Subject: Vertical take-off survey drone, 60 a year

Hello,

We survey pipelines and patrol coasts from places without a runway. We need a fixed-wing drone that takes off and lands vertically, and we would take 60 a year. Our aim is a build cost of about €28,000 each, without payload.

It must carry 10 kg, weigh no more than 40 kg at take-off, and patrol for 8 hours at 80 km/h or more. Allow 4 minutes of hovering per flight. Our workshops already look after 60 cc petrol engines, so please use one for cruising. Our field chargers suit a 44.4 V supply.

Our pads give it 4.2 m across and 2.6 m fore and aft, with everything turning. It may stand 800 mm high. For transport it comes apart by hand, without tools, and nothing may be longer than 2.3 m, the length of our vans.

Our cameras are held by four M4 screws, on 110 × 60 mm or 110 × 160 mm, and look straight down through a clear opening of at least 70 mm.

It works in rain and lands on short grass, touching down at up to 0.5 m/s. In flight it must stand 3.8 g at full mass. The crew must be able to refuel it and make it safe from outside, without reaching near anything that turns.

We leave materials, processes and suppliers to you.

Regards,
Head of flight operations

The designer's answer:

**Six kilowatts for minutes, one and a half for hours**

Hovering and cruising ask for quite different power, so I start there. At 40 kg the aircraft weighs 392 N. Four rotors of 736 mm carry 98 N each. With 0.425 m² of disc, the ideal power is 0.95 kW apiece, 3.8 kW in all, and real rotors and motors draw a little over 6 kW. A 60 cc twin gives about 4.5 kW, so it cannot lift the aircraft on these rotors. In cruise, a lift-to-drag ratio of 12 means 33 N of drag, or 0.8 kW at 25 m/s. Behind a propeller of 60% efficiency that is 1.4 kW at the shaft, which suits the engine well.

So electric rotors lift and the petrol engine pushes. Doing the cruise on batteries as well would take 6.5 kWh for the drag alone. At the 187 Wh/kg of my lift packs that is 35 kg. Two six-cell packs of 16 Ah in series give the 44.4 V. Hover takes about 140 A, and 80% of the charge lasts 5.5 minutes.

**Where four rotors can stand**

One wing with a tail is the obvious layout. Filling the 4.2 m span with the 1.4 m² I need gives a chord of 330 mm. The two rotors of a side must stand more than 736 mm apart, on beams ahead of and behind that wing. Short beams keep them close together, and the tail would still need carrying. With two wings in tandem the rotors stand 1,550 mm apart. A shifted payload then needs about half the thrust difference of that closest spacing, and the rear wing does the tail's work. The discs reach 2.29 m fore and aft, within the pad. The price is a rear wing in the front wing's wash.

The front wing spans 2,820 mm and sits low; the rear one spans 3,744 mm and sits high. At 25 m/s they work at a lift coefficient of 0.73. The motors hang under pods on short carbon tubes, 110 mm long in front and 219 mm behind.

Loaded, the centre of gravity lies at y 808, so each front rotor carries 110 N and each rear one 86 N. The motors give 157 N at their peak of 6.3 N m. In proportion the front ones need 4.4 N m in hover, and the rear ones just under 3.5. With a stack of 18 mm, as the rear ones have, a motor holds 3.5 N m continuously. In front that might pass for the minute or so of a take-off or landing, but the brief allows four, and a burnt-out motor drops the aircraft. The front motors therefore have a 25 mm stack, which holds 3.5 × 25/18 = 4.9 N m and weighs 170 g more each. Four minutes on end must be tested.

Both rotors of a side turn alike. Their torques cancel left against right but cannot steer, so every axis leans 3° outboard. Each newton added on one diagonal, or taken off the other, then turns the aircraft with 775 mm × sin 3°, or about 40 N mm.

In cruise, flaps on both wings steer pitch and roll. At 25 m/s and a hinge coefficient of 0.5, a front flap needs about 0.5 N m. A sealed 15 mm servo holds 0.8 N m and peaks at 2.4.

**Wings that come off by hand**

Bolted roots would need tools. Instead each panel's 25 × 21 mm carbon tube slides into a sleeve across the fuselage. A grooved 8 mm pin then pushes past a sprung plate, which drops into the groove, and the electrical plug mates in the same movement. A button under the root frees it.

The sleeve is the place to check. At 3.8 g half the lift is 373 N for each side of the rear wing. About 305 N of it acts on the panel, 0.68 m beyond the joint and so 0.87 m from the cheek that holds the sleeve. That is 265 N m on a section modulus of 763 mm³: 350 MPa, against the 600 I allow for wrapped carbon tube.

A rear rotor at full thrust also twists its panel with 157 N × 287 mm = 45 N m. A second pin, 115 mm behind the tube, takes it as 392 N. The fuselage cloth runs out over the wing roots as fillets, and two extra carbon plies line each fillet to carry twist and lift into the flank.

The motor mounts are milled 6061. Their 7 mm plate runs into the beam's socket with a 5 mm blend. Where the blend begins the section is 32 mm wide, and 157 N × 47 mm gives 28 MPa there. A moment of 5 N m from the hub swings that by ±19 MPa, and 6061-T6 endures about ±95.

**Sixty sets of shells and frames**

The cost aim rules out steel moulds for shells and milled carbon plate for some fifty kinds of flat part. The shells are carbon cloth, foam and cloth, laid in epoxy in cheaper moulds: 3.8 mm thick in the body and 2.3 mm in the wings. In the body, 3 mm of foam makes the wall about 70 times as stiff in bending as the same two cloths pressed together. The hatch is glass, because the antennas sit under it.

Most frames, decks, ribs and spars are laser-cut birch plywood, many with tenons or slots that locate them in the jig. Carbon plate would be lighter. Pods, wing tips and wells are printed in PA12, which needs no tools for shapes that differ from left to right.

The legs are cut and bent 7075 sheet, screwed to a milled beam between two frames. The lower fin is the third foot, on a 16 mm carbon spine. Part of the fin area thus lies below the tail, and the height stays down.

**Balance, fuel and current**

The engine sits right aft, so the packs ride in the nose. With 5 kg of payload or more they move 170 mm aft to a second stop. The 10-litre tank has its middle at y 856, near the centre of gravity, so trim changes little as it empties. It has a bay of its own between two bulkheads, with an air scoop and drains. Wires pass the bay in two closed conduits.

Leads of 2 AWG run from the packs to two copper bars, the plus lead through an arming switch and a 250 A fuse, and a 10 AWG pair leads from there to each wing plug. The arming plug and the fuel coupling sit in the right flank, between the front and rear discs. Pulling the plug cuts the lift supply and the ignition. But it is only about 310 mm from the front blades' circle, and a slack lanyard in its eye could be drawn into them. So a radio receiver on the deck, separate from the autopilot, opens the same two circuits. At 868 MHz 61 dB are lost over 30 m. With 30 dB more for the carbon flanks, a 10 mW sender still arrives at −81 dBm, and the receiver needs −105. The crew stops everything from there and pulls the plug once it stands still.

The cut-off must not trip in flight. The sender's two buttons have to be held together for a second, and a lost signal or a dead receiver leaves the supply on. The crew therefore tries it before every flight.

**Building it and reaching into it**

Frames and decks are bonded in a jig, then the fuselage halves close round them. Sleeves, lower fin, engine and legs follow. Electronics, payload plate and tank go in through the hatch, which runs from the nose to the fin. One finger presses its button and slides it forward, which frees its seven tongues. Tank, power board and autopilot lift straight out. The engine comes off aft with its firewall, once its leads and fuel hose are off and four screws and the upper fin's thumb screw are out.

**Against the brief**

- Take-off mass 40 kg with 10 kg of payload: to be tested. I aim at 22 kg empty, which leaves 8 kg for fuel. My count with cables and resin is nearer 23.3 kg, so this must be weighed.
- 8 hours at 80 km/h: to be tested. I expect about a litre an hour at 90 km/h, and even 23.3 kg leaves 6.7 kg for fuel, or 8.9 litres at 0.75 kg each.
- 4 minutes of hover: to be tested with warm motors. The front ones need 4.4 of the 4.9 N m that they hold by calculation, the rear ones nearly all of their 3.5, and the charge lasts 5.5 minutes. If the rear ones run too hot, they need the 25 mm stack as well.
- 60 cc engine and 44.4 V: met.
- Pad: met, 3.74 m by 2.29 m. Height: met, 709 mm.
- Transport: met. The fuselage is 2.0 m long and a rear panel 1.87 m with its tube. Panels latch, and the upper fin has a thumb screw.
- Camera: met, both screw patterns and an 80 mm opening. A clear acrylic pane closes it, through which a thermal camera cannot see. Please tell me whether you fly one, as it would need a germanium window instead.
- Rain: to be tested. The hatch has a gasket, and the bays ahead of the gear and behind it have drains.
- Landing at 0.5 m/s: to be tested. I size the legs for 3 g. The front blades pass about 170 mm above the ground, so the grass must be short. They come lower as the legs flex, and I have yet to work out by how much.
- 3.8 g: to be tested. The sleeve holds on paper, but the hand-laid shells rest on sums alone, and the fillets depend on the bond at the edge of their extra plies.
- Refuelling from outside: met, at a coupling about 460 mm from the front blades' circle, used once they stand still. Making safe: to be tested. By calculation the radio cut-off has 24 dB to spare at 30 m, but reception must be tried from all sides with everything turning and the telemetry radio, which sits close by, sending.
- Cost: not costed. Cloth laid by hand, plywood frames, printed pods and bought motors serve it. Before release, parts and hours must be priced against your €28,000, and mould time checked for five aircraft a month.

Two more weak spots are mine. Without payload the centre of gravity lies only just ahead of the neutral point. That margin must be worked out before it flies empty; if it is too thin, ballast goes on the payload plate. And yaw in hover is gentle: with 47 N to spare on a front motor, 4 × 47 N × 40 mm gives about 7.5 N m, which gusty trials must judge.

design.py (build123d, millimetres) builds the pieces and their assembly, and ends with product, the parts list, where each made piece names the folder of its shop programs. Its other words: bodies: what moves as one, the first standing still; joins: how the copies of a body hold; joints: a tree, each at 0 in the pose drawn; stops: copies that meet at the end of a range; loops: pins that close a linkage; springs: their two ends; cables: drawn only; order: each copy with the way it comes from, and how far; show: about six seconds of the product at work; carries: the load of its use; yearly: how many are made in a year; spec: the ratings, loads, sizes and flows of such a product; drives: what moves each axis; tools: tool points with their payload; balances: it walks, flies, swims or balances. Part 1 of 5:

FILE: design.py
"""Tandem-wing VTOL drone: four electric lift rotors and a 60 cc petrol pusher. x to the aircraft's left, y aft, z up."""
import math
from bisect import bisect
from dataclasses import dataclass
from functools import cache

from build123d import *


# ---------------------------------------------------------------- outer shape
BOND = 0.1  # glue line
SEAM = 0.09  # each formed half ends so far short of the parting plane
# Fuselage, hatch and wing skins are sandwiches: cloth, rigid foam, cloth, wetted out with epoxy in the mould and cured under a vacuum bag
OUTER, CORE, INNER = 0, 1, 2
FACE, LINING, RESIN = 0.4, 0.3, 0.05  # outer cloth of 160 g/m2, inner cloth of 120 g/m2, and the epoxy between two layers
BODY_LAYUP, WING_LAYUP = (FACE, 3, LINING), (FACE, 1.5, LINING)
BODY_WALL, SKIN = sum(BODY_LAYUP) + 2 * RESIN, sum(WING_LAYUP) + 2 * RESIN
FIN_SKIN = FACE + LINING  # both cloths, without a core
DOUBLER, DOUBLER_FOLD = 2 * FACE, (5.8, 6)  # two more plies, woven along the span, line each root fillet; outside and inside, they fold so far short of its trailing edge
NOSE_Y, TAIL_Y, NOSE_Z, TAIL_RIM = 20, 1750, 359, 1745  # the tail's rim stands square to the hatch's seat
# Distance from the nose, half width, belly, widest line, back, fullness above and below it, lean of the flanks at the chine
FUSELAGE = (
    (0, 0, NOSE_Z, NOSE_Z, NOSE_Z, 2, 2, 0),
    (40, 47, 307, 348, 394, 2, 2.1, 0),
    (200, 110, 259, 321, 446, 2, 2.5, 0),
    (500, 169, 205, 318, 521, 2.05, 2.9, 0.02),
    (890, 172, 223, 368, 532, 2.2, 3.3, 0.08),
    (1330, 120, 247, 401, 493, 2.3, 3.2, 0.1),
    (TAIL_Y - NOSE_Y, 86, 270, 405, 446, 2.8, 2.8, 0.06),
)
RIDGE = 0.03  # draft of back and belly from the centre plane
POD_X = 625
FRONT_POD = (
    (0, 0, 242, 242, 242, 2.2, 2.2, 0),
    (25, 31, 234, 241, 253, 2.4, 2.4, 0),
    (110, 54, 237, 249, 273, 2.7, 2.7, 0),
    (220, 52, 251, 273, 296, 2.5, 2.7, 0),
    (270, 47, 260, 283, 300, 2.4, 2.6, 0),
    (330, 30, 273, 285, 293, 2.2, 2.4, 0),
)
REAR_POD = (
    (0, 0, 383, 383, 383, 2.2, 2.2, 0),
    (25, 27, 377, 382, 391, 2.3, 2.3, 0),
    (110, 50, 377, 387, 411, 2.5, 2.5, 0),
    (190, 59, 378, 394, 423, 2.6, 2.6, 0),
    (280, 57, 388, 407, 435, 2.5, 2.5, 0),
    (340, 47, 399, 417, 439, 2.4, 2.4, 0),
    (400, 28, 412, 425, 436, 2.2, 2.2, 0),
)
# Aerofoil, top then underside: slope of the straight run to the trailing edge, share of the chord where it starts, bluntness
FOIL = {1: (0.21, 0.7, 0.78), -1: (0.074, 0.3, 1.6)}
FOIL_POINTS = 20
EDGE = FACE + 0.15  # half the trailing edge
INCIDENCE = 3
TIP_CHORD, TIP_LENGTH = 145, 90
# Wing tip: distance from its joint, leading edge and trailing edge from the wing's trailing edge, rise
TIP = ((0, -TIP_CHORD, 0, 0), (18, -141, 0, 0.5), (36, -132, 1, 2), (52, -116, 2, 4), (66, -92, 4, 7), (78, -58, 7, 11), (86, -22, 11, 14.5), (TIP_LENGTH, 6, 14, 16.5))
# Fins, inside their skins: leading edge y, z, trailing edge y, z, half thickness
FIN = ((1335, 465, 1748, 428, 16), (1420, 501, 1749, 473, 15), (1500, 544, 1754, 518, 13), (1575, 591, 1766, 563, 11), (1650, 636, 1788, 609, 9), (1740, 677, 1822, 650, 6.5),
       (1830, 700, 1864, 682, 3.5), (1907, 708, 1912, 704, 1))
KEEL = ((1140, 275, 1741, 298, 20), (1305, 211, 1753, 238, 18), (1416, 158, 1765, 180, 16), (1516, 100, 1777, 118, 14), (1590, 52, 1788, 61, 12), (1660, 0, 1799, 0, 10))
FIN_SEAT, KEEL_SEAT, KEEL_DEPTH = (446.3, -6.7), (269.7, 3.2), 257  # the straight roots of their skins: z at the tail, and slope; the wear shoe lies below that depth


@dataclass(frozen=True)
class Wing:
    """A left panel. Its own frame has the trailing edge on X, the chord along -Y and the centre plane at x = 0."""

    name: str
    edge: tuple  # y and z of the trailing edge
    span: float
    root: float  # x of the joint
    root_chord: float
    flap: tuple  # x of its ends
    blend: tuple  # how far the root fillet runs out on the fuselage: ahead, behind, above, below; and how far its nose and its tail rise
    pod: tuple
    pod_end: float  # y of the pod's free end
    way: int  # the pod points aft (1) or forward (-1)
    rotor: tuple  # y and z of the rotor's middle
    tube: tuple  # y and z of the wing tube in the panel
    spar: float  # share of the chord
    nose_rib: float  # x of the rib at the wing tube's outer end
    servo_x: float  # pushrod
    esc_x: float  # middle of the speed controller's bay
    socket: float  # height of the motor mount's socket
    stack: int  # length of the lift motor's iron

    @property
    def end(self):
        return self.span / 2 - TIP_LENGTH

    @property
    def motor_height(self):
        return MOTOR_ENDS + self.stack

    @property
    def place(self):
        return Location((0, *self.edge), (-INCIDENCE, 0, 0))

    def chord(self, x):
        return self.root_chord + (TIP_CHORD - self.root_chord) * (x - self.root) / (self.end - self.root)


FRONT = Wing("Front", (478, 269), 2820, 260, 274, (285, 1260), (40, 150, 76, 24, 20, 0), FRONT_POD, 15, -1, (130, 194), (-171, 6.2), 0.35, 680, 390, 500, 24, 25)
REAR = Wing("Rear", (1582, 410), 3744, 260, 275, (795, 1720), (36, 156, 58, 30, 0, 12), REAR_POD, 1864, 1, (1680, 344), (-190, 7), 0.315, 780, 905, 470, 22, 18)
WINGS = (FRONT, REAR)
LEFT, RIGHT, TOP, UNDER = 1, -1, 1, -1
# Blades: share of the radius, chord, how far its middle leads, thickness, blade angle
LIFT_RADIUS, PUSHER_RADIUS = 368, 292
LIFT_BLADE = ((0.025, 22, 0, 9, 2), (0.12, 30, -2, 9, 20), (0.24, 52, -5, 7, 26), (0.38, 68, -7, 6, 23), (0.52, 57, -4, 5, 16), (0.68, 39, -2, 3.6, 10), (0.85, 26, -1, 2.6, 7), (1, 16, 0, 1.6, 6))
PUSHER_BLADE = ((0.04, 26, 0, 15, 2), (0.17, 31, 0, 13, 28), (0.32, 37, 0, 9, 27), (0.5, 37, 0, 7, 19), (0.7, 31, 0, 5, 14), (0.87, 25, 0, 3.6, 11), (1, 19, 0, 2.4, 9))
PARKED = 22  # the lift blades' angle to the span
CANT = 3  # each lift axis leans outboard, for yaw control
POD_WALL, ACCESS_HOLE = 1.2, 11
POD_LIP, POD_LIP_PAST = 2.6, 8  # the wall of a rear pod's two lips, and how far it runs past the trailing edge
NOSE_BLOCK, PITOT_D, PITOT_BORE, PITOT_COLLAR, NIPPLE = 16, 5, 2.5, (8, 2), (4, 7)  # the pitot port lies flush in the nose
LEG_THICK, LEG_BEND, LEG_SPLAY, LEG_TOP_WIDTH, FOOT_WIDTH, LEG_SWEEP, FOOT_LENGTH, FOOT_RADIUS = 6, 36, 49, 50, 30, 106, 16, 13
LEG_START, LEG_TAB, LEG_SCREWS = 6, 97, (17, 42)
THRUST_Z, PUSHER_Y = 380, 1911
SPINNER_RADIUS, SPINNER_LENGTH, SPINNER_WALL, SPINNER_TIP, SPINNER_SKIRT, BLADE_NOTCH = 49, 116, 1, 7, 14, (38, 27)
TAIL_BREATHER = (45, 1706, 7)  # x, y and size of the air hole in the tail's back
HATCH_BREATHER = (0, 905, 5)  # and of the one in the hump, over the tank bay

# ---------------------------------------------------------------- inside the wings
SKIRT = 4  # forming tools reach so far past the seam
MORTISE_PLAY = 0.25
TRIM_RADIUS, TRIM_PAST = 2.2, 90  # inside corners of the skins' notches, and how far their cutters reach past the edge
PLY, MID_PLY, THICK_PLY, NOSE_RIB, ROOT_RIB = 3, 4, 6, 9, 12
TUBE_D, TUBE_BORE, TUBE_START, SLEEVE_D, SLEEVE_BORE = 25, 21, 2, 28, 25.1
POD_RIB_X, SPAR_THICK, SPAR_CAP, SPAR_TENON, TENON = 564, 6, 1.5, 14, 12
BEAM_D, BEAM_BORE, BEAM_START = 16, 12, 13
BEAM_PIN, FITTING_PIN, SOCKET_PIN = (3, 24), 33, 10  # the pins that clock the lift axis: from the wing tube, and from the floor of the mount's socket
FITTING_WIDTH, FITTING_RING, FITTING_BOSS, FITTING_REACH, FITTING_BLEND, CROSS_PIN = 24, 30, 21, 40, 6, (4, 28)
MOUNT_WIDTH, MOUNT_THICK, MOUNT_BLEND, SOCKET_FROM, SOCKET_TO, SOCKET_WIDTH, SOCKET_DEPTH, SHAFT_ROOM = 46, 7, 5, 52, 82, 24, 26, 16
MOTOR_D, MOTOR_ENDS, MOTOR_NECK, MOTOR_SQUARE, HUB_D, HUB_THICK, HUB_CIRCLE, PILOT, CLAMP_THICK = 92, 28, 12, 25, 36, 12, 23, 10, 2
FLAP_SHARE, FLAP_GAP, FLAP_NOSE, FLAP_TRAVEL, FLAP_BOTTOM = 0.24, 1.5, 0.8, 20, 2 * FACE
HINGE_PLY, WEB_BACK = 0.5, 9  # the rear web stands so far ahead of the hinge
TIP_PLUG, PRINT_WALL = 6, 1.2
NOSE_TAPE, NOSE_LAP = 0.25, 0.065  # glass tape inside the leading edge, and the share of the chord that it laps on each skin
CORE_FROM, CORE_BACK, WEB_PAST = 0.07, 16, 12  # core and inner cloth begin at that share of the chord and end so far from the trailing edge; the rear web runs past the flap
VENT_SLOT, VENT_PITCH = 1.5, 100  # slots from the top core's front edge to the spar, which let the air out under the bag
RIB_SHARES = {"inner": 0.25, "mid": 0.5, "outer": 0.75}  # of the way from the wing tube's end to the tip
SPAR_SLOTS, SPAR_POST = 4, 14  # lightening slots between two ribs, and the web between them
BAY, BAY_FRAME, BAY_WINDOW, BAY_SCREWS, BAY_RADIUS, COVER_THICK, BAY_FRAME_THICK = (110, 56), (122, 64), (90, 53), (100, 40), 6, 1, 3
SERVO_CASE, SERVO_OFFSET, SERVO_LUGS = (36, 15, 32), 8, 44  # the output lies so far off the case's middle
SERVO_FACE, ARM, ARM_FROM, ARM_THICK, BALL_OUT, BALL_WIDTH, BALL_D, ROD_END, ROD_GRIP, PUSHROD = 13, 18, 3, 3, 10, 6, 7.94, 21, 8, 50
HORN_THICK, HORN_FOOT, HORN_WASHER = 3, 20, 0.5
ESC = (86, 37, 17)
ROOT_GAP, ROOT_WALL, STUB_RIM, LATCH_BLOCK, STUB_RIB = 0.2, 2, 8, 12, 17  # the stub rib's web, rim, block round the latch and bosses
PLUG, PLUG_NOSE, PLUG_AFT, CABLE_HOLE = (40, 14, 14), (33, 8, 7), 48, 24
PIN_D, PIN_AFT, PIN_Z, PIN_GROOVE, PIN_HEAD, PIN_TIP = 8, 34, 5, 5, (12, 2), (3, 4)  # the tip's land and cone
DOWEL_Y, DOWEL_LENGTH = -75, 28  # the incidence pin, which takes the rotor's twist of 45 N m
LATCH_SINK, LATCH_COVER_THICK, LATCH_THICK, LATCH_ROOM, LATCH_PLAY, LATCH_HOLE, LATCH_TRAVEL = 2.2, 2, 1.5, 1.9, 0.3, 9.2, 1.9
LATCH_BODY, LATCH_BUTTON, LATCH_SCREWS, LATCH_COVER, BUTTON_NOTCH = (15, 16), (8, 24), (-12, 20), (42, 20), 12
SPRING_AT, SPRING_D, SPRING_WIRE, SPRING_FITTED, SPRING_FREE = (11.5, -4), 4.5, 0.5, 12, 16

# ---------------------------------------------------------------- inside the fuselage
# The hatch runs from the nose to the fin. Its sizes count in the plane of its seat, which rises aft from HATCH_Z at y = 0
CREST_Y, HATCH_Z, HATCH_SLOPE, HATCH_GAP, SILL_WIDTH = 760, 397, 4, 0.8, 10
GASKET, GASKET_SQUEEZED, GASKET_WIDTH, GASKET_MARGIN = 4, 2.9, 6, 1.5  # 18000 mm2 at 4 kPa: 72 N on seven tongues; 45 N slide the hatch, 60 N on their ramps
SILL_TOP = HATCH_GAP - GASKET_SQUEEZED
HATCH_OPENING, ANTENNA_DECK, CROSS_BARS, CROSS_BAR = (180, 1270), 295, (710.5, 1006), 11  # up to the second, the sill carries the antennas
TONGUES = ((0, 172), *((hand * x, y) for x, y in ((101, 440), (125, 860), (71, 1176)) for hand in (LEFT, RIGHT)))  # x and y of each hook's root
TONGUE_LENGTH, TONGUE_REACH, TONGUE_PAD = 30, 8, (24, 56)
BUTTON_Y, BUTTON_D, BUTTON_HEIGHT, BUTTON_TRAVEL, BUTTON_CASE, BUTTON_FLANGE = 1304, 22, 10.5, 9, (26, 23), (32, 2)
SEAM_STRIP = (30, 0.4)  # glass laminate behind the seam of the two halves
CHEEK_X, CHEEK_REACH, CHEEK_HEIGHT, CHEEK_TENON = 74, 18, 40, 20
NOSE_FRAME_Y, BAY_FRAME_Y, BULKHEAD_Y, TANK_FRAME_Y, FIREWALL_Y, FRAME_WIDTH = 200, 528, 703, 1002, 1732, 18
# Deck, tank deck and avionics tray are bonded to both flanks. With the belly they close a torsion box from the front wing's frame to the rear wing's
DECK_Z, TANK_DECK_Z, TRAY_Z, LONGERON_X, LONGERON_HEIGHT = 305, 275, 333, 48, 20
LATTICE_PITCH, LATTICE_BAR, DECK_RIM, DECK_PAD, BEARER, LEAST_WINDOW = 65, 8, 10, 6, 26, 150
NOSE_TRAY_Y, TRAY_TONGUE, RISER_X = 96, 200, 116  # the front wings' cables rise through the deck at that x
SHELF_Y, SHELF_WIDTH, SHELF_TENONS, GUSSET_X, GUSSET = 1604, 104, (-38, -5, 46), 46, (120, 36)
GEAR_Z, GEAR_BEAM, GEAR_FLOOR, GEAR_WALLS, GEAR_RADIUS, GEAR_SCREWS, GEAR_SCREW_Z = 217, (110, 46, 38), 9, (6, 2.5), 7, (-34, 0, 34), 31
PAYLOAD_Y, PAYLOAD_PLATE, PAYLOAD_FEET, PAYLOAD_FIXINGS = 596, (144, 180), (126, 120), ((110, 60), (110, 160))
WINDOW_D, WINDOW_Z, PANE = 80, 214, (88, 2)  # the camera's window in the belly
# The packs ride in the nose, where they balance the engine. With 5 kg of payload or more they are strapped against the rear stop, so far aft
BATTERY, BATTERY_Y, BATTERY_TRIM, STRAP, BATTERY_STRAP_Y = (65, 180, 74), 232, 170, (25, 1.5), 276
BATTERY_POLES, BULLET, BULLET_GRIP, BATTERY_STOP = [(x, 76, BATTERY[2]) for x in (14, -14)], (10, 18), (20, 26), (130, 8)
TANK, TANK_Y, TANK_RADIUS, TANK_WALL, TANK_NECK, TANK_MOUTH, TANK_STRAPS = (210, 280, 205), 856, 40, 3, (50, 12), 32, (-75, 75)
# The tank has a bay of its own between two bulkheads. It is filled and vented from outside, and all wires pass it in two sealed conduits
CONDUIT, CONDUIT_X, CONDUIT_Z = (25, 24, 308), 127, 385
FEED_HOLE, HOSE_GROMMET = (102, 308), (8, 5, 12, 2)
VENT, VENT_Z, VENT_LENGTH, VENT_BORE, VENT_NIPPLE = (-110, 905, 7), 214, 38, 3, (5, 5.8, 12)  # x, y and hole in the belly; the nipple's shank, barb and length
# Drains at the lowest place of each bay ahead of the gear and behind it, and the tank bay's air inlet under its scoop: y and size, in both halves
BELLY_HOLES, BELLY_HOLE_X, SCOOP, SCOOP_Y = ((NOSE_FRAME_Y - 4, 6), (321, 6), (BAY_FRAME_Y, 10), (712, 10), (974, 12), (1010, 8), (1421, 6), (1603, 6)), 23, (68, 44, 11), 960
# Wells in the right flank, between the front and rear rotors: y and z, opening, distance of the floor's back from the centre plane
SWITCH_WELL, FILLER_WELL = ((616, 335), (104, 36), 145), ((810, 420), (36, 36), 136)
WELL_FLOOR, WELL_WALL, WELL_RADIUS, SADDLE, SADDLE_THICK = 3, 1.5, 10, 8, 1.6
SWITCH_Y, SWITCH_BODY, SWITCH_TRAVEL, BUSHING, PANEL_NUT = 583, (18, 16), 2, (12, 11), (18, 6)
ARMING_PLUG, PLUG_BLADES = (48, 20, 26), (40, 14, 20)
BUS_AT, BUS_BAR, BUS_XS, BUS_FEET, BUS_PITCH = (110, 600), (18, 128, 2), (-12, 12), 118, 18  # plus, then minus
BUS_WAYS = ("front right", "front left", "fused", "battery", "rear left", "rear right")
BUS_BASE, BUS_WALL, BUS_COVER, COVER_FEET = (42, 130, 14), (5.4, 9), (41, 130, 1), 72
BIG_LUG, SMALL_LUG, LUG_REACH, FUSE_BLOCK = (16, 3, 13, 24), (12, 1.5, 7, 16), 16, (14, 16, 28)  # lugs: width and thickness of the palm, size and height of the barrel
STANDOFF, UNIT_FOOT, TAPPING_PILOT = 15, 2, 1.75
BOARD, BOARD_Y, BOARD_FEET = (130, 110, 1.6), 1068, (120, 100)
# Sockets of the power board: x and y of their middles
BOARD_SOCKETS = {"front left": (44, -48), "bus": (-2, -48), "backup": (-3, 3), "front right": (-44, -48), "rear left": (44, 48), "autopilot": (15, 48), "throttle": (-12, 48), "ignition": (-27, 48), "rear right": (-44, 48)}
BED, BED_Y, BED_FEET, PLATE_THICK = (130, 60), 1194, (114, 44), 1.5
GEL_MOUNT, SMALL_BUFFER, ENGINE_BUFFER = (10, 4, 10), (15, 4, 10), (20, 6, 18)  # diameter and height, thread, stud
# Bought boxes: size, and the middle of the underside
AUTOPILOT = ((94, 44, 30), (0, BED_Y, TRAY_Z + PLY + GEL_MOUNT[0] + PLATE_THICK))
ARMING = ((50, 84, 44), (25 - SWITCH_WELL[2], 638, DECK_Z + PLY))
RECTIFIER = ((44, 64, 22), (-98, 541, DECK_Z + PLY))
RECEIVER = ((60, 60, 18), (0, 222, SILL_TOP))
RADIO = ((58, 34, 14), (0, 274, SILL_TOP))
AIRSPEED = ((26, 34, 14), (-82, 355, DECK_Z + PLY))
BACKUP = ((68, 28, 54), (0, 116, DECK_Z + PLY))
PAYLOAD_SOCKET = ((22, 40, 16), (84, 484, DECK_Z + PLY))
CUT_OFF = ((22, 40, 14), (-84, 482, DECK_Z + PLY))
FIN_PINS, FIN_PIN_D, FIN_PIN_Z, FIN_PIN_LENGTH, FIN_RIBS, KEEL_RIB_Z, FIN_SOCKET = (1570, 1696), 8, 415, 135, (487, 541), 183, 18
SPINE_FOOT, SPINE_RAKE, SPINE_LENGTH, SPINE_SOCKETS, SOCKET_D = (1702, 16), 24, 484, (308, 458), 22  # the sockets end and begin so far up the spine
KEEL_FRAME, KEEL_RIB_END, SHOE_PLUG, SHOE_SPIGOT = (16, 2.5), 1715, 4, 25  # the frame's flange and web
KEEL_ROOT_RIB, KEEL_ROOT_DROP = 6, 6.4  # its thickness, and how far its underside lies below the skins' root
THUMB_Z, THUMB_LENGTH = 427, 50
FIN_INSERT = (5, 4, 6)  # heat-set insert: outside, thread, length
ENGINE_SQUARE, ENGINE_PLATE, GENERATOR, CRANKCASE_D, SHIELD_THICK = 66, 5, (56, 34), 62, 0.5
CYLINDER_Y, STAGGER, FIN_SQUARE, PLUG_X = 61, 5, 54, 136
SILENCER, SILENCER_X, SILENCER_SCREWS, STUB = (42, 76, 50), 80, 26, (18, 78)
PUSHER_HUB, PUSHER_CIRCLE, BACKPLATE_THICK, PUSHER_CLAMP, POST_D = (44, 20), 29, 3, (42, 4), 11
BACKPLATE_HOLES = (68, 18)  # circle and size of the holes that lighten it
CARB_DROP, LEVER_X, THROTTLE_ROD, THROTTLE_TRAVEL, ROD_HOLE = 55, 17, 116, 75, 20
SHELF_Z = THRUST_Z - CARB_DROP - SERVO_CASE[1] / 2 - MID_PLY
IGNITION = ((64, 44, 24), (-10, 1630, SHELF_Z + MID_PLY))
ENGINE_Y = FIREWALL_Y + THICK_PLY + SHIELD_THICK + ENGINE_BUFFER[0]
FLANGE_Y = PUSHER_Y - PUSHER_HUB[1] / 2 - BACKPLATE_THICK
POST_LENGTH = SPINNER_LENGTH - BACKPLATE_THICK - PUSHER_HUB[1]
STRIP_INSET = BODY_WALL + BOND + SEAM_STRIP[1]
CLEARANCE = {2.2: 2.5, 3: 3.4, 4: 4.5, 5: 5.5, 6: 6.6}  # ISO 273, medium
UP, DOWN = (Align.CENTER, Align.CENTER, Align.MIN), (Align.CENTER, Align.CENTER, Align.MAX)
CUT = Mode.SUBTRACT


# ---------------------------------------------------------------- lofted bodies
@cache
def fair(rows):
    """A function of the root of the distance from the nose that runs smoothly (a natural cubic spline) through the rows."""
    knots = [math.sqrt(r[0]) for r in rows]
    steps = [b - a for a, b in zip(knots, knots[1:])]
    columns = list(zip(*rows))[1:]
    bends = [[0.0] * len(rows) for _ in columns]
    for v, m in zip(columns, bends):
        for _ in range(40):
            for i, (a, b) in enumerate(zip(steps, steps[1:]), 1):
                m[i] = (6 * ((v[i + 1] - v[i]) / b - (v[i] - v[i - 1]) / a) - a * m[i - 1] - b * m[i + 1]) / (2 * (a + b))

    def at(s):
        i = min(max(bisect(knots, s) - 1, 0), len(steps) - 1)
        t = (s - knots[i]) / steps[i]
        return [(1 - t) * v[i] + t * v[i + 1] - steps[i] ** 2 * t * (1 - t) * ((2 - t) * m[i] + (1 + t) * m[i + 1]) / 6 for v, m in zip(columns, bends)]

    return at


def station(rows, far, inset=0.0):
    """The row at that distance from the nose, on the surface that lies inset under the outside."""
    s = math.sqrt(far)
    half, belly, mid, back, *rest = fair(rows)(s)
    rates = [(b - a) / (0.04 * s) for a, b in zip(fair(rows)(s - 0.01), fair(rows)(s + 0.01))]
    under = [inset * math.hypot(1, r) for r in rates]
    return half - under[0], belly + under[1], mid, back - under[3], *rest


def rim_point(row, angle, ridge=RIDGE):
    """x and z on a section: 0 is its left flank, 90 its back."""
    half, belly, mid, back, above, below, lean = row
    c, s = math.cos(math.radians(angle)), math.sin(math.radians(angle))
    high, n = (back - mid, above) if s > 0 else (mid - belly, below)
    r = (abs(c) ** n + abs(s) ** n) ** (-1 / n)
    return (half - lean * high * r * abs(s)) * r * c, mid + (high - ridge * half * r * abs(c)) * r * s


def solve(rising, value, low, high):
    """Where a rising function has that value."""
    for _ in range(32):
        middle = (low + high) / 2
        low, high = (middle, high) if rising(middle) < value else (low, middle)
    return low


def skin_point(y, angle, inset=0.0):
    x, z = rim_point(station(FUSELAGE, y - NOSE_Y, inset), angle)
    return Vector(x, y, z)


def skin_angle(y, z, inset=0.0):
    row = station(FUSELAGE, y - NOSE_Y, inset)
    return solve(lambda angle: rim_point(row, angle)[1], z, -90, 90)


def flank(y, z, inset=0.0):
    """Half the fuselage's width there."""
    return skin_point(y, skin_angle(y, z, inset), inset).X


def depths(layup, layer):
    """How far the two faces of a layer lie under the outside."""
    start = sum(layup[:layer]) + layer * RESIN
    return start, start + layup[layer]


def spline(points):
    return Edge.make_spline([Vector(p) for p in points], parameters=list(range(len(points))))


def ring(*runs):
    """A closed wire: a spline through each run of points, and straight lines where two runs don't meet."""
    edges = []
    for run, following in zip(runs, (*runs[1:], runs[0])):
        edges.append(spline(run) if len(run) > 2 else Edge.make_line(*run))
        if (Vector(run[-1]) - Vector(following[0])).length > 1e-6:
            edges.append(Edge.make_line(run[-1], following[0]))
    return Wire(edges)


def skirted(runs, skirt):
    """A half section, closed on its seam or, with a skirt, so far past the centre plane."""
    runs = [[Vector(p.X if p.X > 1e-3 else -BOND if skirt else SEAM, p.Y, p.Z) for p in run] for run in runs]
    first, last = runs[0][0], runs[-1][-1]
    flare, down = (last - first).normalized() * skirt / 8, Vector(skirt, 0, 0)
    return ring(*runs, [last + flare - down, first - flare - down]) if skirt else ring(*runs)


@cache
def hull(rows, nose, way=1, inset=0.0, past=0.0, count=26, skirt=None):
    """A body along Y from its round nose, or the room inset under it; it runs past its open end by past. With a skirt: its left half."""
    first, last, rings = 0.3, math.sqrt(rows[-1][0] + past), []
    for k in range(count):
        s = first + (last - first) * k / (count - 1)
        half, belly, mid, back, *rest = fair(rows)(s)
        rates = [(b - a) / (0.04 * s) for a, b in zip(fair(rows)(s - 0.01), fair(rows)(s + 0.01))]
        steep = max((rates[3] - rates[1]) / 2, 0)
        shift = inset * steep / math.hypot(1, steep)
        under = [inset * math.hypot(1, r) - shift * r for r in (rates[0], -rates[1], rates[3])]
        row = (half - under[0], belly + under[1], mid + (under[1] - under[2]) / 2, back - under[2], *rest)
        points = [Vector(x, nose + way * (s * s + shift), z) for x, z in (rim_point(row, 9 * j, RIDGE * (rows is FUSELAGE)) for j in range(41))]
        rings.append(ring(points[:21], points[20:]) if skirt is None else skirted([points[30:], points[:11]], skirt))
    return Solid.make_loft(rings)


def fuselage(inset=0.0, past=0.0, skirt=None):
    return hull(FUSELAGE, NOSE_Y, 1, inset, past, skirt=skirt)


def body_section(y, inset):
    """The fuselage's cross-section as a face, with z as its y."""
    points = [rim_point(station(FUSELAGE, y - NOSE_Y, inset), 9 * j) for j in range(41)]
    return Face(ring(*(points[k : k + 11] for k in range(0, 40, 10))))


@cache
def hump_section(height, inset, margin=0.0):
    """The section of the hump at that height over the hatch's seat as a face, less a margin all round."""
    at = lambda y: tuple(spot(HATCH_AT, 0, y, height))[1:]
    proud = lambda y: station(FUSELAGE, at(y)[0] - NOSE_Y, inset)[3] - at(y)[1]
    y0, y1 = solve(proud, 0, 2 * NOSE_Y, CREST_Y), solve(lambda y: -proud(y), 0, CREST_Y, TAIL_Y)
    rim = [Vector(0, y0), *(Vector(flank(*at(y), inset), y) for y in (y0 + (y1 - y0) * (1 - math.cos(math.pi * k / 36)) / 2 for k in range(1, 36))), Vector(0, y1)]
    side = [p + (after - before).normalized().rotate(Axis.Z, 90) * margin for before, p, after in zip(rim, rim[1:], rim[2:]) if p.X > 2 * margin]
    return Face(ring(side, [(-p.X, p.Y) for p in side[::-1]]))


def foil_point(chord, share, side, inset=0.0):
    """y and z on the aerofoil's top or underside."""
    slope, straight, blunt = FOIL[side]

    def at(q):
        s = min(q / math.sqrt(straight), 1)
        ahead = chord * (1 - q * q)
        return -ahead, side * (slope * ahead + EDGE) * (blunt * s + (3 - 2 * blunt) * s**2 + (blunt - 2) * s**3)

    q = math.sqrt(share)
    (y, z), (y0, z0), (y1, z1) = at(q), at(q - 1e-5), at(q + 1e-5)
    step = side * inset / math.hypot(y1 - y0, z1 - z0)
    return y + (z1 - z0) * step, z - (y1 - y0) * step


def foil_height(chord, y, side, inset):
    return foil_point(chord, solve(lambda share: foil_point(chord, share, side, inset)[0], y, 0, 1), side, inset)[1]


def foil_run(x, chord, side, inset=0.0, last=1.0, first=0.0):
    """Points from the first share of the chord aft to the last."""
    a, b = math.sqrt(first), math.sqrt(last)
    return [Vector(x, *foil_point(chord, (a + (b - a) * k / FOIL_POINTS) ** 2, side, inset)) for k in range(FOIL_POINTS + 1)]


def foil_loop(x, chord, inset=0.0, last=1.0):
    """Points from the trailing edge over the top and back along the underside."""
    return foil_run(x, chord, TOP, inset, last)[:0:-1] + foil_run(x, chord, UNDER, inset, last)


def wing_body(w, x0, x1, inset=0.0, last=1.0):
    return Solid.make_loft([ring(foil_loop(x, w.chord(x), inset, last)) for x in (x0, x1)], ruled=True)


@cache
def fillet_net(w):
    """For each point of the root's aerofoil, a curve that leaves along the wing and lands tangent on the fuselage."""
    ahead, behind, above, below, nose_rise, tail_rise = w.blend
    outer, inner = ([spot(w.place, p) for p in foil_loop(x, w.chord(x))] for x in (w.root + SKIRT, 0))
    net = []
    for k, (a, centre) in enumerate(zip(outer, inner)):
        q, corner = (FOIL_POINTS - k) / FOIL_POINTS, a
        raised = centre + Vector(0, 0, nose_rise * (1 - q * q) ** 4)
        for _ in range(12):
            corner = raised + (a - raised) * ((corner.X + flank(corner.Y, corner.Z)) / 2 / a.X)
        angle, swell = skin_angle(corner.Y, corner.Z), (above + below) / 2 + (above - below) / 2 * math.tanh(4 * q)
        aft, climb = behind * q**4 - ahead * (1 - q * q) ** 3, swell * 2.2 * q * (1 - 0.9 * q * q) + tail_rise * q**4
        rise = skin_point(corner.Y, solve(lambda to: math.copysign((skin_point(corner.Y, to) - corner).length, to - angle), climb, -90, 90)).Z - corner.Z
        on_skin = lambda share, inset: skin_point(corner.Y + share * aft, skin_angle(corner.Y + share * aft, corner.Z + share * rise), inset)
        b = on_skin(1, FACE / 2)
        straight, landing = a + (centre - a) * 0.5 * (1 - corner.X / a.X), b + (on_skin(0.9, 0) - b) * 6
        net.append([*(a * (1 - v) ** 3 + straight * 3 * v * (1 - v) ** 2 + landing * 3 * v * v * (1 - v) + b * v**3 for v in (j / 8 for j in range(9))), on_skin(1.2, 2)])
    return net


@cache
def fillet_body(w, inset=0.0, short=0.0):
    """The wing's stub with its root fillet, or the room inset under it, which may end short of the trailing edge."""
    net, rings = fillet_net(w), []
    near = lambda row, k: row[min(k + 1, len(row) - 1)] - row[max(k - 1, 0)]
    for j, loop in enumerate(zip(*net)):
        points = [p + near(loop, k).cross(near(net[k], j)).normalized() * inset for k, p in enumerate(loop)]
        for k, way in ((0, 1), (len(loop) - 1, -1)):
            points[k] += near(loop, k).normalized() * way * (inset + short)
        rings.append(points)
    sunk = [Vector(10, p.Y, p.Z + 0.5 * (station(FUSELAGE, p.Y - NOSE_Y)[2] - p.Z)) for p in rings[-1]]
    wires = [ring([Vector(w.root + SKIRT + inset, p.Y, p.Z) for p in rings[0]]), *map(ring, rings[1:])]
    return Solid(Shell([Face(wires[0]), *Shell.make_loft(wires).faces(), *Shell.make_loft([wires[-1], ring(sunk)], ruled=True).faces(), Face(ring(sunk))])).fix()


def tip_body(rows, inset=0.0, last=1.0):
    return Solid.make_loft([ring([p + Vector(0, trail, rise) for p in foil_loop(x, trail - lead, inset, last)]) for x, lead, trail, rise in rows])


def fin_run(rows, k, out=0.0, beyond=0.0):
    """Points of half a fin's section from the leading edge aft, on the surface that lies so far out from the rows."""
    lead, trail = Vector(0, *rows[k][:2]), Vector(0, *rows[k][2:4])
    along, half, points = (trail - lead).normalized(), rows[k][4], []
    before, after = rows[max(k - 1, 0)], rows[min(k + 1, len(rows) - 1)]
    edges = [Vector(0, after[j] - before[j], after[j + 1] - before[j + 1]) for j in (0, 2)]
    front, back = (edge / edge.cross(along).length for edge in edges)
    lead, trail = lead + front * beyond, trail + back * beyond
    for t in (math.pi * j / 20 for j in range(21)):
        run, rise, share = (trail - lead).length * math.sin(t) / 2, half * (0.9 * math.cos(t) + 0.45 * math.cos(2 * t)), (1 - math.cos(t)) / 2
        step, sweep = out / math.hypot(run, rise), front.length + (back.length - front.length) * share
        points.append(lead + (trail - lead) * share - along * rise * step * sweep + Vector(half * math.sin(t) * (0.9 + 0.45 * math.cos(t)) + run * step, 0, 0))
    return points


@cache
def fin_body(rows, out=0.0, skirt=0.0, beyond=0.0):
    """The left half of a fin; its last section is moved on by beyond."""
    return Solid.make_loft([skirted([fin_run(rows, k, out, beyond * (row is rows[-1]))], skirt) for k, row in enumerate(rows)])


def fin_section(rows, z, at=Location()):
    """The section inside a fin's skins, at that height in that frame, as a face short of both edges."""
    cut = section(at.inverse() * fin_body(rows, 0, SKIRT), Plane.XY.offset(z)).edges().sort_by(Axis.X)[-1]
    side = sorted(((p.X - BOND, p.Y) for p in cut.positions([0.04 + 0.88 * k / 14 for k in range(15)])), key=lambda p: p[1])
    return Face(ring(side, [(-x, y) for x, y in side[::-1]]))


def blade(rows, radius):
    """A blade along X that leads toward +Y and pulls toward +Z."""
    rings = []
    for share in (rows[0][0] + (1 - rows[0][0]) * k / 20 for k in range(21)):
        chord, lead, thick, angle = fair(rows)(math.sqrt(share))
        turns = [math.pi * k / 8 for k in range(17)]
        points = [Vector(0, lead + chord / 2 * math.cos(t), thick / 2 * math.sin(t) * (0.95 + 0.3 * math.cos(t))).rotate(Axis.X, angle) + Vector(share * radius, 0, 0) for t in turns]
        rings.append(ring(points[:9], points[8:]))
    return Solid.make_loft(rings)


# ---------------------------------------------------------------- datums
def frame(origin, z=(0, 0, 1), x=None):
    return Location(Plane(origin, x_dir=x, z_dir=z))


def spot(at, *point):
    """A point of that frame, in the frame that holds it."""
    return (at * Pos(*point)).position


def across(x, y=0.0, z=0.0):
    """For ribs: local X aft, Y up, Z outboard."""
    return frame((x, y, z), (1, 0, 0), (0, 1, 0))


def upright(y):
    """For frames whose rear face lies at y: local X left, Y up, Z forward."""
    return frame((0, y, 0), (0, -1, 0), (1, 0, 0))


UNDERSIDE = frame((0, 0, -EDGE), (0, -FOIL[UNDER][0], 1), (1, 0, 0))  # the flat of a panel's lower skin
COVER_FACE = UNDERSIDE * Pos(0, 0, FACE + RESIN - COVER_THICK)  # the bays' frames lie on the outer cloth


def hinge_point(w, x, share=FLAP_SHARE):
    """In the middle of the hinge ply, so far ahead of the trailing edge."""
    slope, ahead = FOIL[TOP][0], share * w.chord(x)
    return Vector(x, -ahead, EDGE + slope * ahead - (FACE + RESIN + HINGE_PLY / 2) * math.hypot(1, slope))


def hinge(w):
    """X along the hinge from the pushrod, Y aft under the flap's top skin."""
    return frame(hinge_point(w, w.servo_x), (0, FOIL[TOP][0], 1), hinge_point(w, w.flap[1]) - hinge_point(w, w.flap[0]))


def flap_floor(w, x, y, sheet=FLAP_BOTTOM):
    """z in the hinge's frame of the glue line on a sheet that lies in the underside."""
    z0, z1 = (spot(UNDERSIDE.inverse() * hinge(w), x, y, z).Z for z in (0, 1))
    return (sheet + RESIN - z0) / (z1 - z0)


def floor_point(w, x, y):
    """In the panel: on the lower skin at span x, y behind the hinge."""
    p = spot(hinge(w), x - w.servo_x, y, flap_floor(w, x - w.servo_x, y))
    return Vector(x, p.Y, p.Z)


def flap_ends(w):
    return w.flap[0] + FLAP_GAP, w.flap[1] - FLAP_GAP


def flap_rib_x(w, end):
    return flap_ends(w)[end] - w.servo_x + (1, -PLY - 1)[end]


def servo_bay(w):
    """Square to the hinge line."""
    line = Plane(UNDERSIDE.inverse() * hinge(w))
    return COVER_FACE * frame((w.servo_x, line.origin.Y, 0), x=(line.x_dir.X, line.x_dir.Y, 0)) * Pos(-SERVO_FACE - BALL_OUT, -PUSHROD - SERVO_OFFSET, 0)


def esc_bay(w):
    return COVER_FACE * Pos(w.esc_x, -0.46 * w.chord(w.esc_x), 0)


def flap_servo(w):
    return servo_bay(w) * across(SERVO_FACE, SERVO_OFFSET, COVER_THICK + SERVO_CASE[1] / 2)


def horn_ball(w):
    """In the hinge's frame."""
    return spot(hinge(w).inverse() * flap_servo(w), PUSHROD, -ARM, BALL_OUT)


def horn_x(w):
    return horn_ball(w).X - BALL_WIDTH / 2 - HORN_WASHER - HORN_THICK


def spar_y(w, x):
    return -(1 - w.spar) * w.chord(x)


def spar_frame(w):
    start = POD_RIB_X + THICK_PLY
    along = Vector(1, spar_y(w, 1) - spar_y(w, 0), 0)
    return frame((start, spar_y(w, start), 0), (along.Y, -1, 0), along) * Pos(0, 0, -SPAR_THICK / 2)


def along_spar(w, x):
    return spot(spar_frame(w).inverse(), x, spar_y(w, x), 0).X


def spar_edge(w, side):
    """In the spar: the inner and outer end of the web's edge, on which a cap lies."""
    depth = lambda x: min(side * foil_height(w.chord(x), spar_y(w, x) + i * SPAR_THICK / 2, side, SKIN + BOND) for i in (-1, 1)) - SPAR_CAP
    return [Vector(along_spar(w, x), side * depth(x)) for x in (POD_RIB_X + THICK_PLY + 0.35, w.end - TIP_PLUG - 1)]


def cap_length(w):
    inner, outer = spar_edge(w, TOP)
    return math.floor(outer.X - inner.X)


def tube_length(w):
    return w.nose_rib + NOSE_RIB + 1


def rib_x(w, share):
    return round(w.nose_rib + share * (w.end - w.nose_rib))


def tube_centre(w):
    return spot(w.place, POD_X, *w.tube)


def level_mount(w):
    """On the motor's base before it is canted, with Y toward the wing."""
    return frame((POD_X, w.rotor[0], w.rotor[1] + HUB_THICK / 2 + w.motor_height), x=(-w.way, 0, 0))


def canted(w):
    """The turn about the beam that leans the lift axis outboard."""
    beam = frame(tube_centre(w), beam_line(w)[0] * w.way)
    return beam * Rot(0, 0, CANT) * beam.inverse()


def mount_frame(w):
    return canted(w) * level_mount(w)


def beam_line(w):
    """The way from the wing tube to the motor mount, and how far it is to the floor of the mount's socket."""
    line = spot(level_mount(w), 0, (SOCKET_FROM + SOCKET_TO) / 2, w.socket / 2) - tube_centre(w)
    return line.normalized(), round(line.length + SOCKET_DEPTH - (SOCKET_TO - SOCKET_FROM) / 2)


def socket_floor(w):
    """In the mount, with Z out of the socket."""
    way, reach = beam_line(w)
    return level_mount(w).inverse() * frame(tube_centre(w) + way * reach, -way, (1, 0, 0))


def latch_frame(w):
    """On the stub's end face, at the pin."""
    return across(w.root - ROOT_GAP, PIN_AFT - w.root_chord, PIN_Z)


def button_notch(w):
    """Above the notch in the stub's underside, through which the latch is pressed."""
    return Pos(spot(w.place * latch_frame(w), 0, -LATCH_BODY[1] / 2, -BUTTON_NOTCH / 4))


def plug_frame(w):
    return across(w.root, w.tube[0] + PLUG_AFT, w.tube[1])


def frame_y(w):
    """The front face of that wing's frame."""
    return tube_centre(w).Y + CHEEK_REACH


PITOT_AT = frame((0, NOSE_Y + NOSE_BLOCK, NOSE_Z), (0, -1, 0), (-1, 0, 0))
GEAR_AT = Pos(0, frame_y(FRONT) + THICK_PLY + GEAR_BEAM[1] / 2, GEAR_Z)
HATCH_AT = Location((0, 0, HATCH_Z), (HATCH_SLOPE, 0, 0))
HATCH_LATCH_AT = HATCH_AT * Pos(0, BUTTON_Y, SILL_TOP)
SPINE_AT = Location((0, *SPINE_FOOT), (SPINE_RAKE, 0, 0))
FIN_AT, KEEL_AT = (Location((0, TAIL_Y, z), (slope, 0, 0)) for z, slope in (FIN_SEAT, KEEL_SEAT))
BUS_BASE_AT = Pos(*BUS_AT, DECK_Z + PLY)
GEAR_FRAME_Y = frame_y(FRONT) + THICK_PLY + GEAR_BEAM[1]
# Seam strips: y of their ends, and whether they lie in the back or the belly
STRIPS = {"Nose": (NOSE_Y + NOSE_BLOCK + 4, frame_y(FRONT) + MID_PLY, UNDER), "Bay": (GEAR_FRAME_Y + THICK_PLY + 1, PAYLOAD_Y - PANE[0] / 2 - SADDLE - 4, UNDER),
          "Belly": (PAYLOAD_Y + PANE[0] / 2 + SADDLE + 4, FIREWALL_Y - THICK_PLY - 1, UNDER), "Back": (1368, FIN_PINS[0] - FIN_SOCKET, TOP)}
# The longerons run from frame to frame under the three floors, through the whole length between the wings: y of their ends, and z of their top
LONGERONS = {"Longeron": (frame_y(FRONT), BULKHEAD_Y + PLY, DECK_Z), "Tank longeron": (BULKHEAD_Y, TANK_FRAME_Y + PLY, TANK_DECK_Z), "Tray rail": (TANK_FRAME_Y, frame_y(REAR) + THICK_PLY, TRAY_Z)}
RISER_Y = (FRONT.place * plug_frame(FRONT)).position.Y
CARB_AT = across(LEVER_X, ENGINE_Y + CYLINDER_Y, THRUST_Z - CARB_DROP)
THROTTLE_SERVO_AT = CARB_AT * Pos(-THROTTLE_ROD, 0, 0)
LEG_SLANT = (GEAR_Z - LEG_THICK - (2 * LEG_BEND + LEG_THICK) * (1 - math.cos(math.radians(LEG_SPLAY)))) / math.sin(math.radians(LEG_SPLAY))
DIAGONAL = Rot(45, 0, 0)  # the pods lie corner to corner in the powder bed


def laid(shape, at):
    """The piece as it lies on its machine."""
    with BuildPart() as piece:
        add(at * shape)
    return piece.part


def handed(shape, hand):
    return shape if hand == LEFT else mirror(shape, Plane.YZ)


def drill(d, *points):
    """Holes in the sketch that is being drawn."""
    return Sketch([Face(Wire.make_circle(d / 2, Plane((*p, 0)))) for p in points])


def corners(size, y=0.0):
    return [(i * size[0] / 2, y + j * size[1] / 2) for j in (-1, 1) for i in (-1, 1)]


def feet(unit):
    """The two screws of a bought box, at the ends of its longer side."""
    (width, length, _), (x, y, _) = unit
    return [(x + i * (width / 2 - 6), y) if width >= length else (x, y + i * (length / 2 - 6)) for i in (-1, 1)]


def well_floor(well, y=None):
    """On the back of a well's floor, with X aft and Z out through the right flank."""
    return frame((-well[2], y or well[0][0], well[0][1]), (-1, 0, 0), (0, 1, 0))


def way_y(way):
    return (BUS_WAYS.index(way) - (len(BUS_WAYS) - 1) / 2) * BUS_PITCH


def terminal(pole, way):
    """On top of a bus bar, with X toward the lug's barrel."""
    return BUS_BASE_AT * frame((BUS_XS[pole], way_y(way), BUS_BASE[2] + BUS_BAR[2]), x=(BUS_XS[pole], 0, 0))


def spine_hole(z, thick):
    """Where the raked spine passes a level sheet whose middle lies at z."""
    rake, d = math.radians(SPINE_RAKE), BEAM_D + 2 * BOND
    with BuildSketch() as hole:
        with Locations((0, SPINE_FOOT[0] - (z - SPINE_FOOT[1]) * math.tan(rake))):
            SlotOverall(d / math.cos(rake) + thick * math.tan(rake), d, rotation=90)
    return hole.sketch


# ---------------------------------------------------------------- fuselage
def side_openings():
    """Seen from the side, y and z: the holes for the sleeves and the wing cables."""
    with BuildSketch() as holes:
        for w in WINGS:
            for p, d in ((tube_centre(w), SLEEVE_D + 0.6), ((w.place * plug_frame(w)).position, CABLE_HOLE)):
                with Locations((p.Y, p.Z)):
                    Circle(d / 2)
    return holes.sketch


def back_openings(hand):
    with BuildSketch() as holes:
        add(drill(FIN_PIN_D + 1, *((0, y) for y in FIN_PINS)))
        if hand == LEFT:
            add(drill(TAIL_BREATHER[2], TAIL_BREATHER[:2]))
    return holes.sketch


def belly_openings(hand):
    """For the gear beam, the window, the drains and air inlets, and the tank's vent."""
    with BuildSketch() as holes:
        with Locations((0, GEAR_AT.position.Y)):
            RectangleRounded(GEAR_BEAM[0] + 0.6, GEAR_BEAM[1] + 0.6, GEAR_RADIUS)
        add(drill(WINDOW_D, (0, PAYLOAD_Y)))
        for y, d in BELLY_HOLES:
            add(drill(d, (hand * BELLY_HOLE_X, y)))
        if hand == RIGHT:
            add(drill(VENT[2], VENT[:2]))
    return holes.sketch


def well_opening(well, grow=0.0):
    """Seen from the side."""
    with BuildSketch() as opening:
        with Locations(well[0]):
            RectangleRounded(well[1][0] + 2 * grow, well[1][1] + 2 * grow, WELL_RADIUS + grow)
    return opening.sketch


def shell_limits(layer):
    """A layer ends at the wing joints, the tail and the hatch. Core and inner cloth begin behind the nose block."""
    start = 0 if layer == OUTER else NOSE_Y + NOSE_BLOCK - 1
    return HATCH_AT * Solid.make_box(2 * (FRONT.root - ROOT_GAP), TAIL_RIM - start, HATCH_Z, Plane((ROOT_GAP - FRONT.root, start, -HATCH_Z)))


@cache
def fuselage_shell(layer):
    """One layer of the left half. The outer cloth runs on over both root fillets to the wing joints; core and inner cloth pass behind them."""
    outside, inside = depths(BODY_LAYUP, layer)
    with BuildPart() as shell:
        add(fuselage(outside, 50, 0))
        for w in WINGS * (layer == OUTER):
            add(fillet_body(w))
        add(fuselage(inside, 60, SKIRT), mode=CUT)
        for w in WINGS * (layer == OUTER):
            add(fillet_body(w, inside), mode=CUT)
            with Locations(button_notch(w)):
                Cylinder(BUTTON_NOTCH / 2, LATCH_BUTTON[1], align=DOWN, mode=CUT)
        add(shell_limits(layer), mode=Mode.INTERSECT)  # the hatch's seam
        if layer == OUTER:
            with Locations(PITOT_AT):
                Cylinder(PITOT_D / 2 + 2 * BOND, 2 * NOSE_BLOCK, align=UP, mode=CUT)
        else:
            with BuildSketch(Plane.YZ):
                add(side_openings())
            extrude(amount=200, mode=CUT)
        with Locations(SPINE_AT):
            Cylinder(BEAM_D / 2 + 0.5, SPINE_SOCKETS[0], align=UP, mode=CUT)
    return shell.part

def make_fuselage_half(hand, layer):
    shell = handed(fuselage_shell(layer), hand)
    with BuildPart() as half:
        add(shell)
        with BuildSketch(Plane.XY.offset(FIN_PIN_Z)):
            add(back_openings(hand))
        extrude(amount=80, mode=CUT)
        with BuildSketch(Plane.XY.offset(TANK_DECK_Z)):
            add(belly_openings(hand))
        extrude(amount=-80, mode=CUT)
        if hand == RIGHT:
            with BuildSketch(Plane.YZ):
                add([well_opening(SWITCH_WELL), well_opening(FILLER_WELL)])
            extrude(amount=-200, mode=CUT)
    return half.part


def doubler_room(w):
    return fillet_body(w, FACE + RESIN + DOUBLER, DOUBLER_FOLD[1])


@cache
def doubler_outline(w):
    """Seen from the side, y and z: where the doubler's inside meets the flank's core, above and below the chine."""
    room = (doubler_room(w) - fuselage(FACE, 60, SKIRT)).solids().sort_by(Axis.X)[-1]
    one, other = (face.edges() for face in room.faces().sort_by(Axis.X)[:2])
    rim = [edge for edge in (*one, *other) if not (edge in one and edge in other)]
    return Face(Wire([spline([(p.Y, p.Z) for p in edge.positions([k / 40 for k in range(41)])]) for edge in rim]))


@cache
def fillet_doubler(w):
    """Lines a root fillet from the stub rib's latch block to the flank, into which the fillet carries the rotor's twist and the wing's lift."""
    # Thickened epoxy fills the wedge beyond its edge and bonds that to the flank's core: listed as glue
    outline = doubler_outline(w)
    with BuildPart() as doubler:
        add(fillet_body(w, FACE + RESIN, DOUBLER_FOLD[0]))
        add(doubler_room(w), mode=CUT)
        with BuildSketch(Plane.YZ):
            add(outline)
        extrude(amount=w.root - ROOT_GAP - LATCH_BLOCK - BOND, mode=Mode.INTERSECT)
        add(fuselage(BODY_WALL, 60, SKIRT), mode=CUT)
    return doubler.part


def make_fillet_doubler(w, hand):
    return handed(fillet_doubler(w), hand)


def make_seam_strip(start, end, side):
    """Bonded to the frames; each half closes on to it with a lap of 15."""
    with BuildPart() as strip:
        with BuildSketch(Plane.XY.offset(NOSE_Z)):
            with Locations((0, start)):
                Rectangle(SEAM_STRIP[0] / 2, end - start, align=Align.MIN)
        extrude(amount=side * 200)
        add(fuselage(BODY_WALL + BOND, 10, SKIRT), mode=Mode.INTERSECT)
        add(fuselage(STRIP_INSET, 10, SKIRT), mode=CUT)
        with Locations(SPINE_AT):
            Cylinder(BEAM_D / 2 + 0.5, SPINE_SOCKETS[0], align=UP, mode=CUT)
        mirror(about=Plane.YZ)
    return strip.part


def make_hatch(layer):
    """Its cloth is glass, so that the antennas look through it."""
    outside, inside = depths(BODY_LAYUP, layer)
    with BuildPart() as hatch:
        with Locations(HATCH_AT * Pos(0, CREST_Y, HATCH_GAP)):
            Box(400, 1500, 120, align=UP)
        add(fuselage(outside), mode=Mode.INTERSECT)
        add(fuselage(inside), mode=CUT)
        with BuildSketch(HATCH_AT):
            add(drill(BUTTON_D + 1, (0, BUTTON_Y)))
            add(drill(HATCH_BREATHER[2], HATCH_BREATHER[:2]))
        extrude(amount=120, mode=CUT)
    return laid(hatch.part, HATCH_AT.inverse())


@cache
def hatch_opening(start):
    """Of the sill and the hatch's frame, with a cross bar at each of the tank's bulkheads and pads for the side tongues."""
    with BuildSketch() as opening:
        add(hump_section(HATCH_GAP + PLY, BODY_WALL, SILL_WIDTH))
        with Locations((0, start)):
            Rectangle(400, HATCH_OPENING[1] - start, align=(Align.CENTER, Align.MIN), mode=Mode.INTERSECT)
        with Locations(*((0, y) for y in CROSS_BARS)):
            Rectangle(400, CROSS_BAR, mode=CUT)
        with Locations(*((x, y - (TONGUE_LENGTH + TONGUE_REACH) / 2) for x, y in TONGUES[1:])):
            RectangleRounded(*TONGUE_PAD, 2, mode=CUT)
    return opening.sketch


def make_button_collar():
    """Lines the button's well, in which the finger also pushes the hatch forward."""
    with BuildPart() as collar:
        with Locations((0, BUTTON_Y, HATCH_GAP + PLY)):
            Cylinder(BUTTON_D / 2 + 3, 4 * PLY, align=UP)
            Cylinder(BUTTON_D / 2 + 0.5, 4 * PLY, align=UP, mode=CUT)
        add(HATCH_AT.inverse() * fuselage(BODY_WALL + BOND), mode=Mode.INTERSECT)
    return collar.part


def make_hatch_sill():
    """The hatch's tongues drop through its slots and slide aft under it."""
    with BuildPart() as sill:
        with BuildSketch():
            add(hump_section(SILL_TOP, BODY_WALL + BOND))
            add(hatch_opening(ANTENNA_DECK), mode=CUT)
            add(drill(CLEARANCE[3], *feet(RECEIVER), *feet(RADIO)), mode=CUT)
            with Locations(*TONGUES):
                Rectangle(MID_PLY + 0.7, TONGUE_LENGTH + TONGUE_REACH + 1, align=(Align.CENTER, Align.MAX), mode=CUT)
            add(drill(BUTTON_CASE[0] + BOND, (0, BUTTON_Y)), mode=CUT)
        extrude(amount=PLY)
    return sill.part


def make_hatch_gasket():
    """Round the opening and across both bulkheads, so that the tank bay is sealed by itself."""
    with BuildPart() as gasket:
        for inward, mode in ((0, Mode.ADD), (GASKET_WIDTH, CUT)):
            with BuildSketch():
                add(hump_section(HATCH_GAP + PLY, BODY_WALL, GASKET_MARGIN + inward))
                Rectangle(400, 2 * (HATCH_OPENING[1] + SILL_WIDTH - inward), mode=Mode.INTERSECT)
                if inward:
                    with Locations(*((0, y) for y in CROSS_BARS)):
                        Rectangle(400, GASKET_WIDTH, mode=CUT)
            extrude(amount=GASKET, mode=mode)
    return gasket.part


def make_hatch_frame():
    with BuildPart() as rim:
        with BuildSketch():
            add(hump_section(HATCH_GAP + PLY, BODY_WALL + BOND / 2))
            add(hatch_opening(HATCH_OPENING[0]), mode=CUT)
            add(drill(BUTTON_D + 0.7, (0, BUTTON_Y)), mode=CUT)
            with Locations(*((x, y - TONGUE_LENGTH / 2) for x, y in TONGUES)):
                Rectangle(MID_PLY + BOND, TENON + BOND, mode=CUT)
        extrude(amount=PLY)
    return rim.part


def former_foot(bar):
    """Where the rear face of a former stands on that cross bar of the hatch's frame."""
    return spot(HATCH_AT, 0, bar + PLY / 2, HATCH_GAP + PLY)


def make_hatch_former(bar):
    """Carries a bulkhead of the tank bay on up into the hatch."""
    _, y, z = former_foot(bar)
    with BuildPart() as former:
        with BuildSketch():
            add(body_section(y, BODY_WALL + BOND))
            with Locations((0, z)):
                Rectangle(400, 300, align=(Align.CENTER, Align.MAX), mode=CUT)
        extrude(amount=PLY)
    return former.part


def make_hatch_tongue():
    under = -GASKET_SQUEEZED - PLY - 0.1
    with BuildPart() as tongue:
        with BuildSketch():
            Polygon((BOND, 0), (BOND, under), (-TONGUE_REACH / 4, under), (-TONGUE_REACH, under - 1.5), (-TONGUE_REACH, under - 6), (TONGUE_LENGTH, under - 6), (TONGUE_LENGTH, 0), align=None)
            with Locations((TONGUE_LENGTH / 2, PLY / 2)):
                Rectangle(TENON, PLY)
        extrude(amount=MID_PLY)
    return tongue.part


def frame_blank(y):
    """The fuselage's section, relieved for the seam strips; under the hatch it ends at the sill, which it carries."""
    with BuildSketch() as relief:
        Rectangle(SEAM_STRIP[0] + 1, 600, align=(Align.CENTER, Align.MIN))
        add(body_section(y, STRIP_INSET + BOND), mode=CUT)
    with BuildSketch() as blank:
        add(body_section(y, BODY_WALL + BOND))
        add(relief.sketch, mode=CUT)
        with Locations((0, spot(HATCH_AT, 0, y - 1.5, SILL_TOP - PLY).Z)):
            Rectangle(400, 200, align=(Align.CENTER, Align.MIN), mode=CUT)
    return blank.sketch


def ring_frame(y, floor):
    """A ring that is solid below the floor."""
    with BuildSketch() as window:
        add(body_section(y, FRAME_WIDTH))
        with Locations((0, floor)):
            Rectangle(400, 300, align=(Align.CENTER, Align.MAX), mode=CUT)
    with BuildSketch() as hoop:
        add(frame_blank(y))
        add(window.sketch, mode=CUT)
    return hoop.sketch


def mortises(x, z, width, height):
    with BuildSketch() as pair:
        with Locations((-x, z), (x, z)):
            Rectangle(width + MORTISE_PLAY, height + BOND)
    return pair.sketch


def longeron_mortises(z):
    return mortises(LONGERON_X, z - LONGERON_HEIGHT / 2, PLY, LONGERON_HEIGHT)


def floor_frame(outline):
    """What lies of that section under the deck."""
    with BuildSketch() as floor:
        add(outline)
        with Locations((0, DECK_Z)):
            Rectangle(400, 300, align=(Align.CENTER, Align.MIN), mode=CUT)
    return floor.sketch


def make_nose_frame():
    with BuildPart() as former:
        with BuildSketch():
            add(floor_frame(frame_blank(NOSE_FRAME_Y)))
            with Locations((0, DECK_Z - 19)):
                SlotOverall(80, 18, mode=CUT)
        extrude(amount=PLY)
    return former.part


def make_front_frame():
    with BuildPart() as former:
        with BuildSketch():
            add(ring_frame(frame_y(FRONT), DECK_Z))
            add(mortises(CHEEK_X, tube_centre(FRONT).Z, THICK_PLY, CHEEK_TENON), mode=CUT)
            add(longeron_mortises(DECK_Z), mode=CUT)
            with Locations((0, DECK_Z - 26)):
                SlotOverall(76, 26, mode=CUT)
            add(drill(CLEARANCE[5], *((x, GEAR_Z + GEAR_SCREW_Z) for x in GEAR_SCREWS)), mode=CUT)
        extrude(amount=THICK_PLY)
    return former.part


def make_gear_frame():
    """With the front frame it takes the legs' pitching moment as a couple: 1880 N up and 1150 N down at 3 g, each in its own plane."""
    with BuildPart() as former:
        with BuildSketch():
            add(floor_frame(body_section(GEAR_FRAME_Y, BODY_WALL + BOND)))
            add(drill(44, *((hand * (LONGERON_X + 36), DECK_Z - 32) for hand in (LEFT, RIGHT))), mode=CUT)
            add(longeron_mortises(DECK_Z), mode=CUT)
            with Locations((0, DECK_Z - 26)):
                SlotOverall(76, 26, mode=CUT)
            add(drill(CLEARANCE[5], *((x, GEAR_Z + GEAR_SCREW_Z) for x in GEAR_SCREWS)), mode=CUT)
        extrude(amount=THICK_PLY)
    return former.part


def make_bay_frame():
    with BuildPart() as former:
        with BuildSketch():
            add(floor_frame(frame_blank(BAY_FRAME_Y - PLY / 2)))
            add(longeron_mortises(DECK_Z), mode=CUT)
            with Locations((0, DECK_Z - 48)):
                SlotOverall(100, 66, mode=CUT)
            add(drill(64, *((hand * (LONGERON_X + 48), DECK_Z - 42) for hand in (LEFT, RIGHT))), mode=CUT)
        extrude(amount=PLY)
    return former.part


def make_tank_bulkhead(y):
    """Shuts one end of the tank bay; all that passes it is sealed in with resin, but for the feed hose in its grommet."""
    with BuildPart() as wall:
        with BuildSketch():
            add(frame_blank(y + PLY))
            add([longeron_mortises(z) for z in (TANK_DECK_Z, DECK_Z if y == BULKHEAD_Y else TRAY_Z)], mode=CUT)
            add(drill(CONDUIT[0] + 2 * BOND, (-CONDUIT_X, CONDUIT_Z), (CONDUIT_X, CONDUIT_Z)), mode=CUT)
            if y == TANK_FRAME_Y:
                add(drill(HOSE_GROMMET[0], FEED_HOLE), mode=CUT)
        extrude(amount=PLY)
    return wall.part
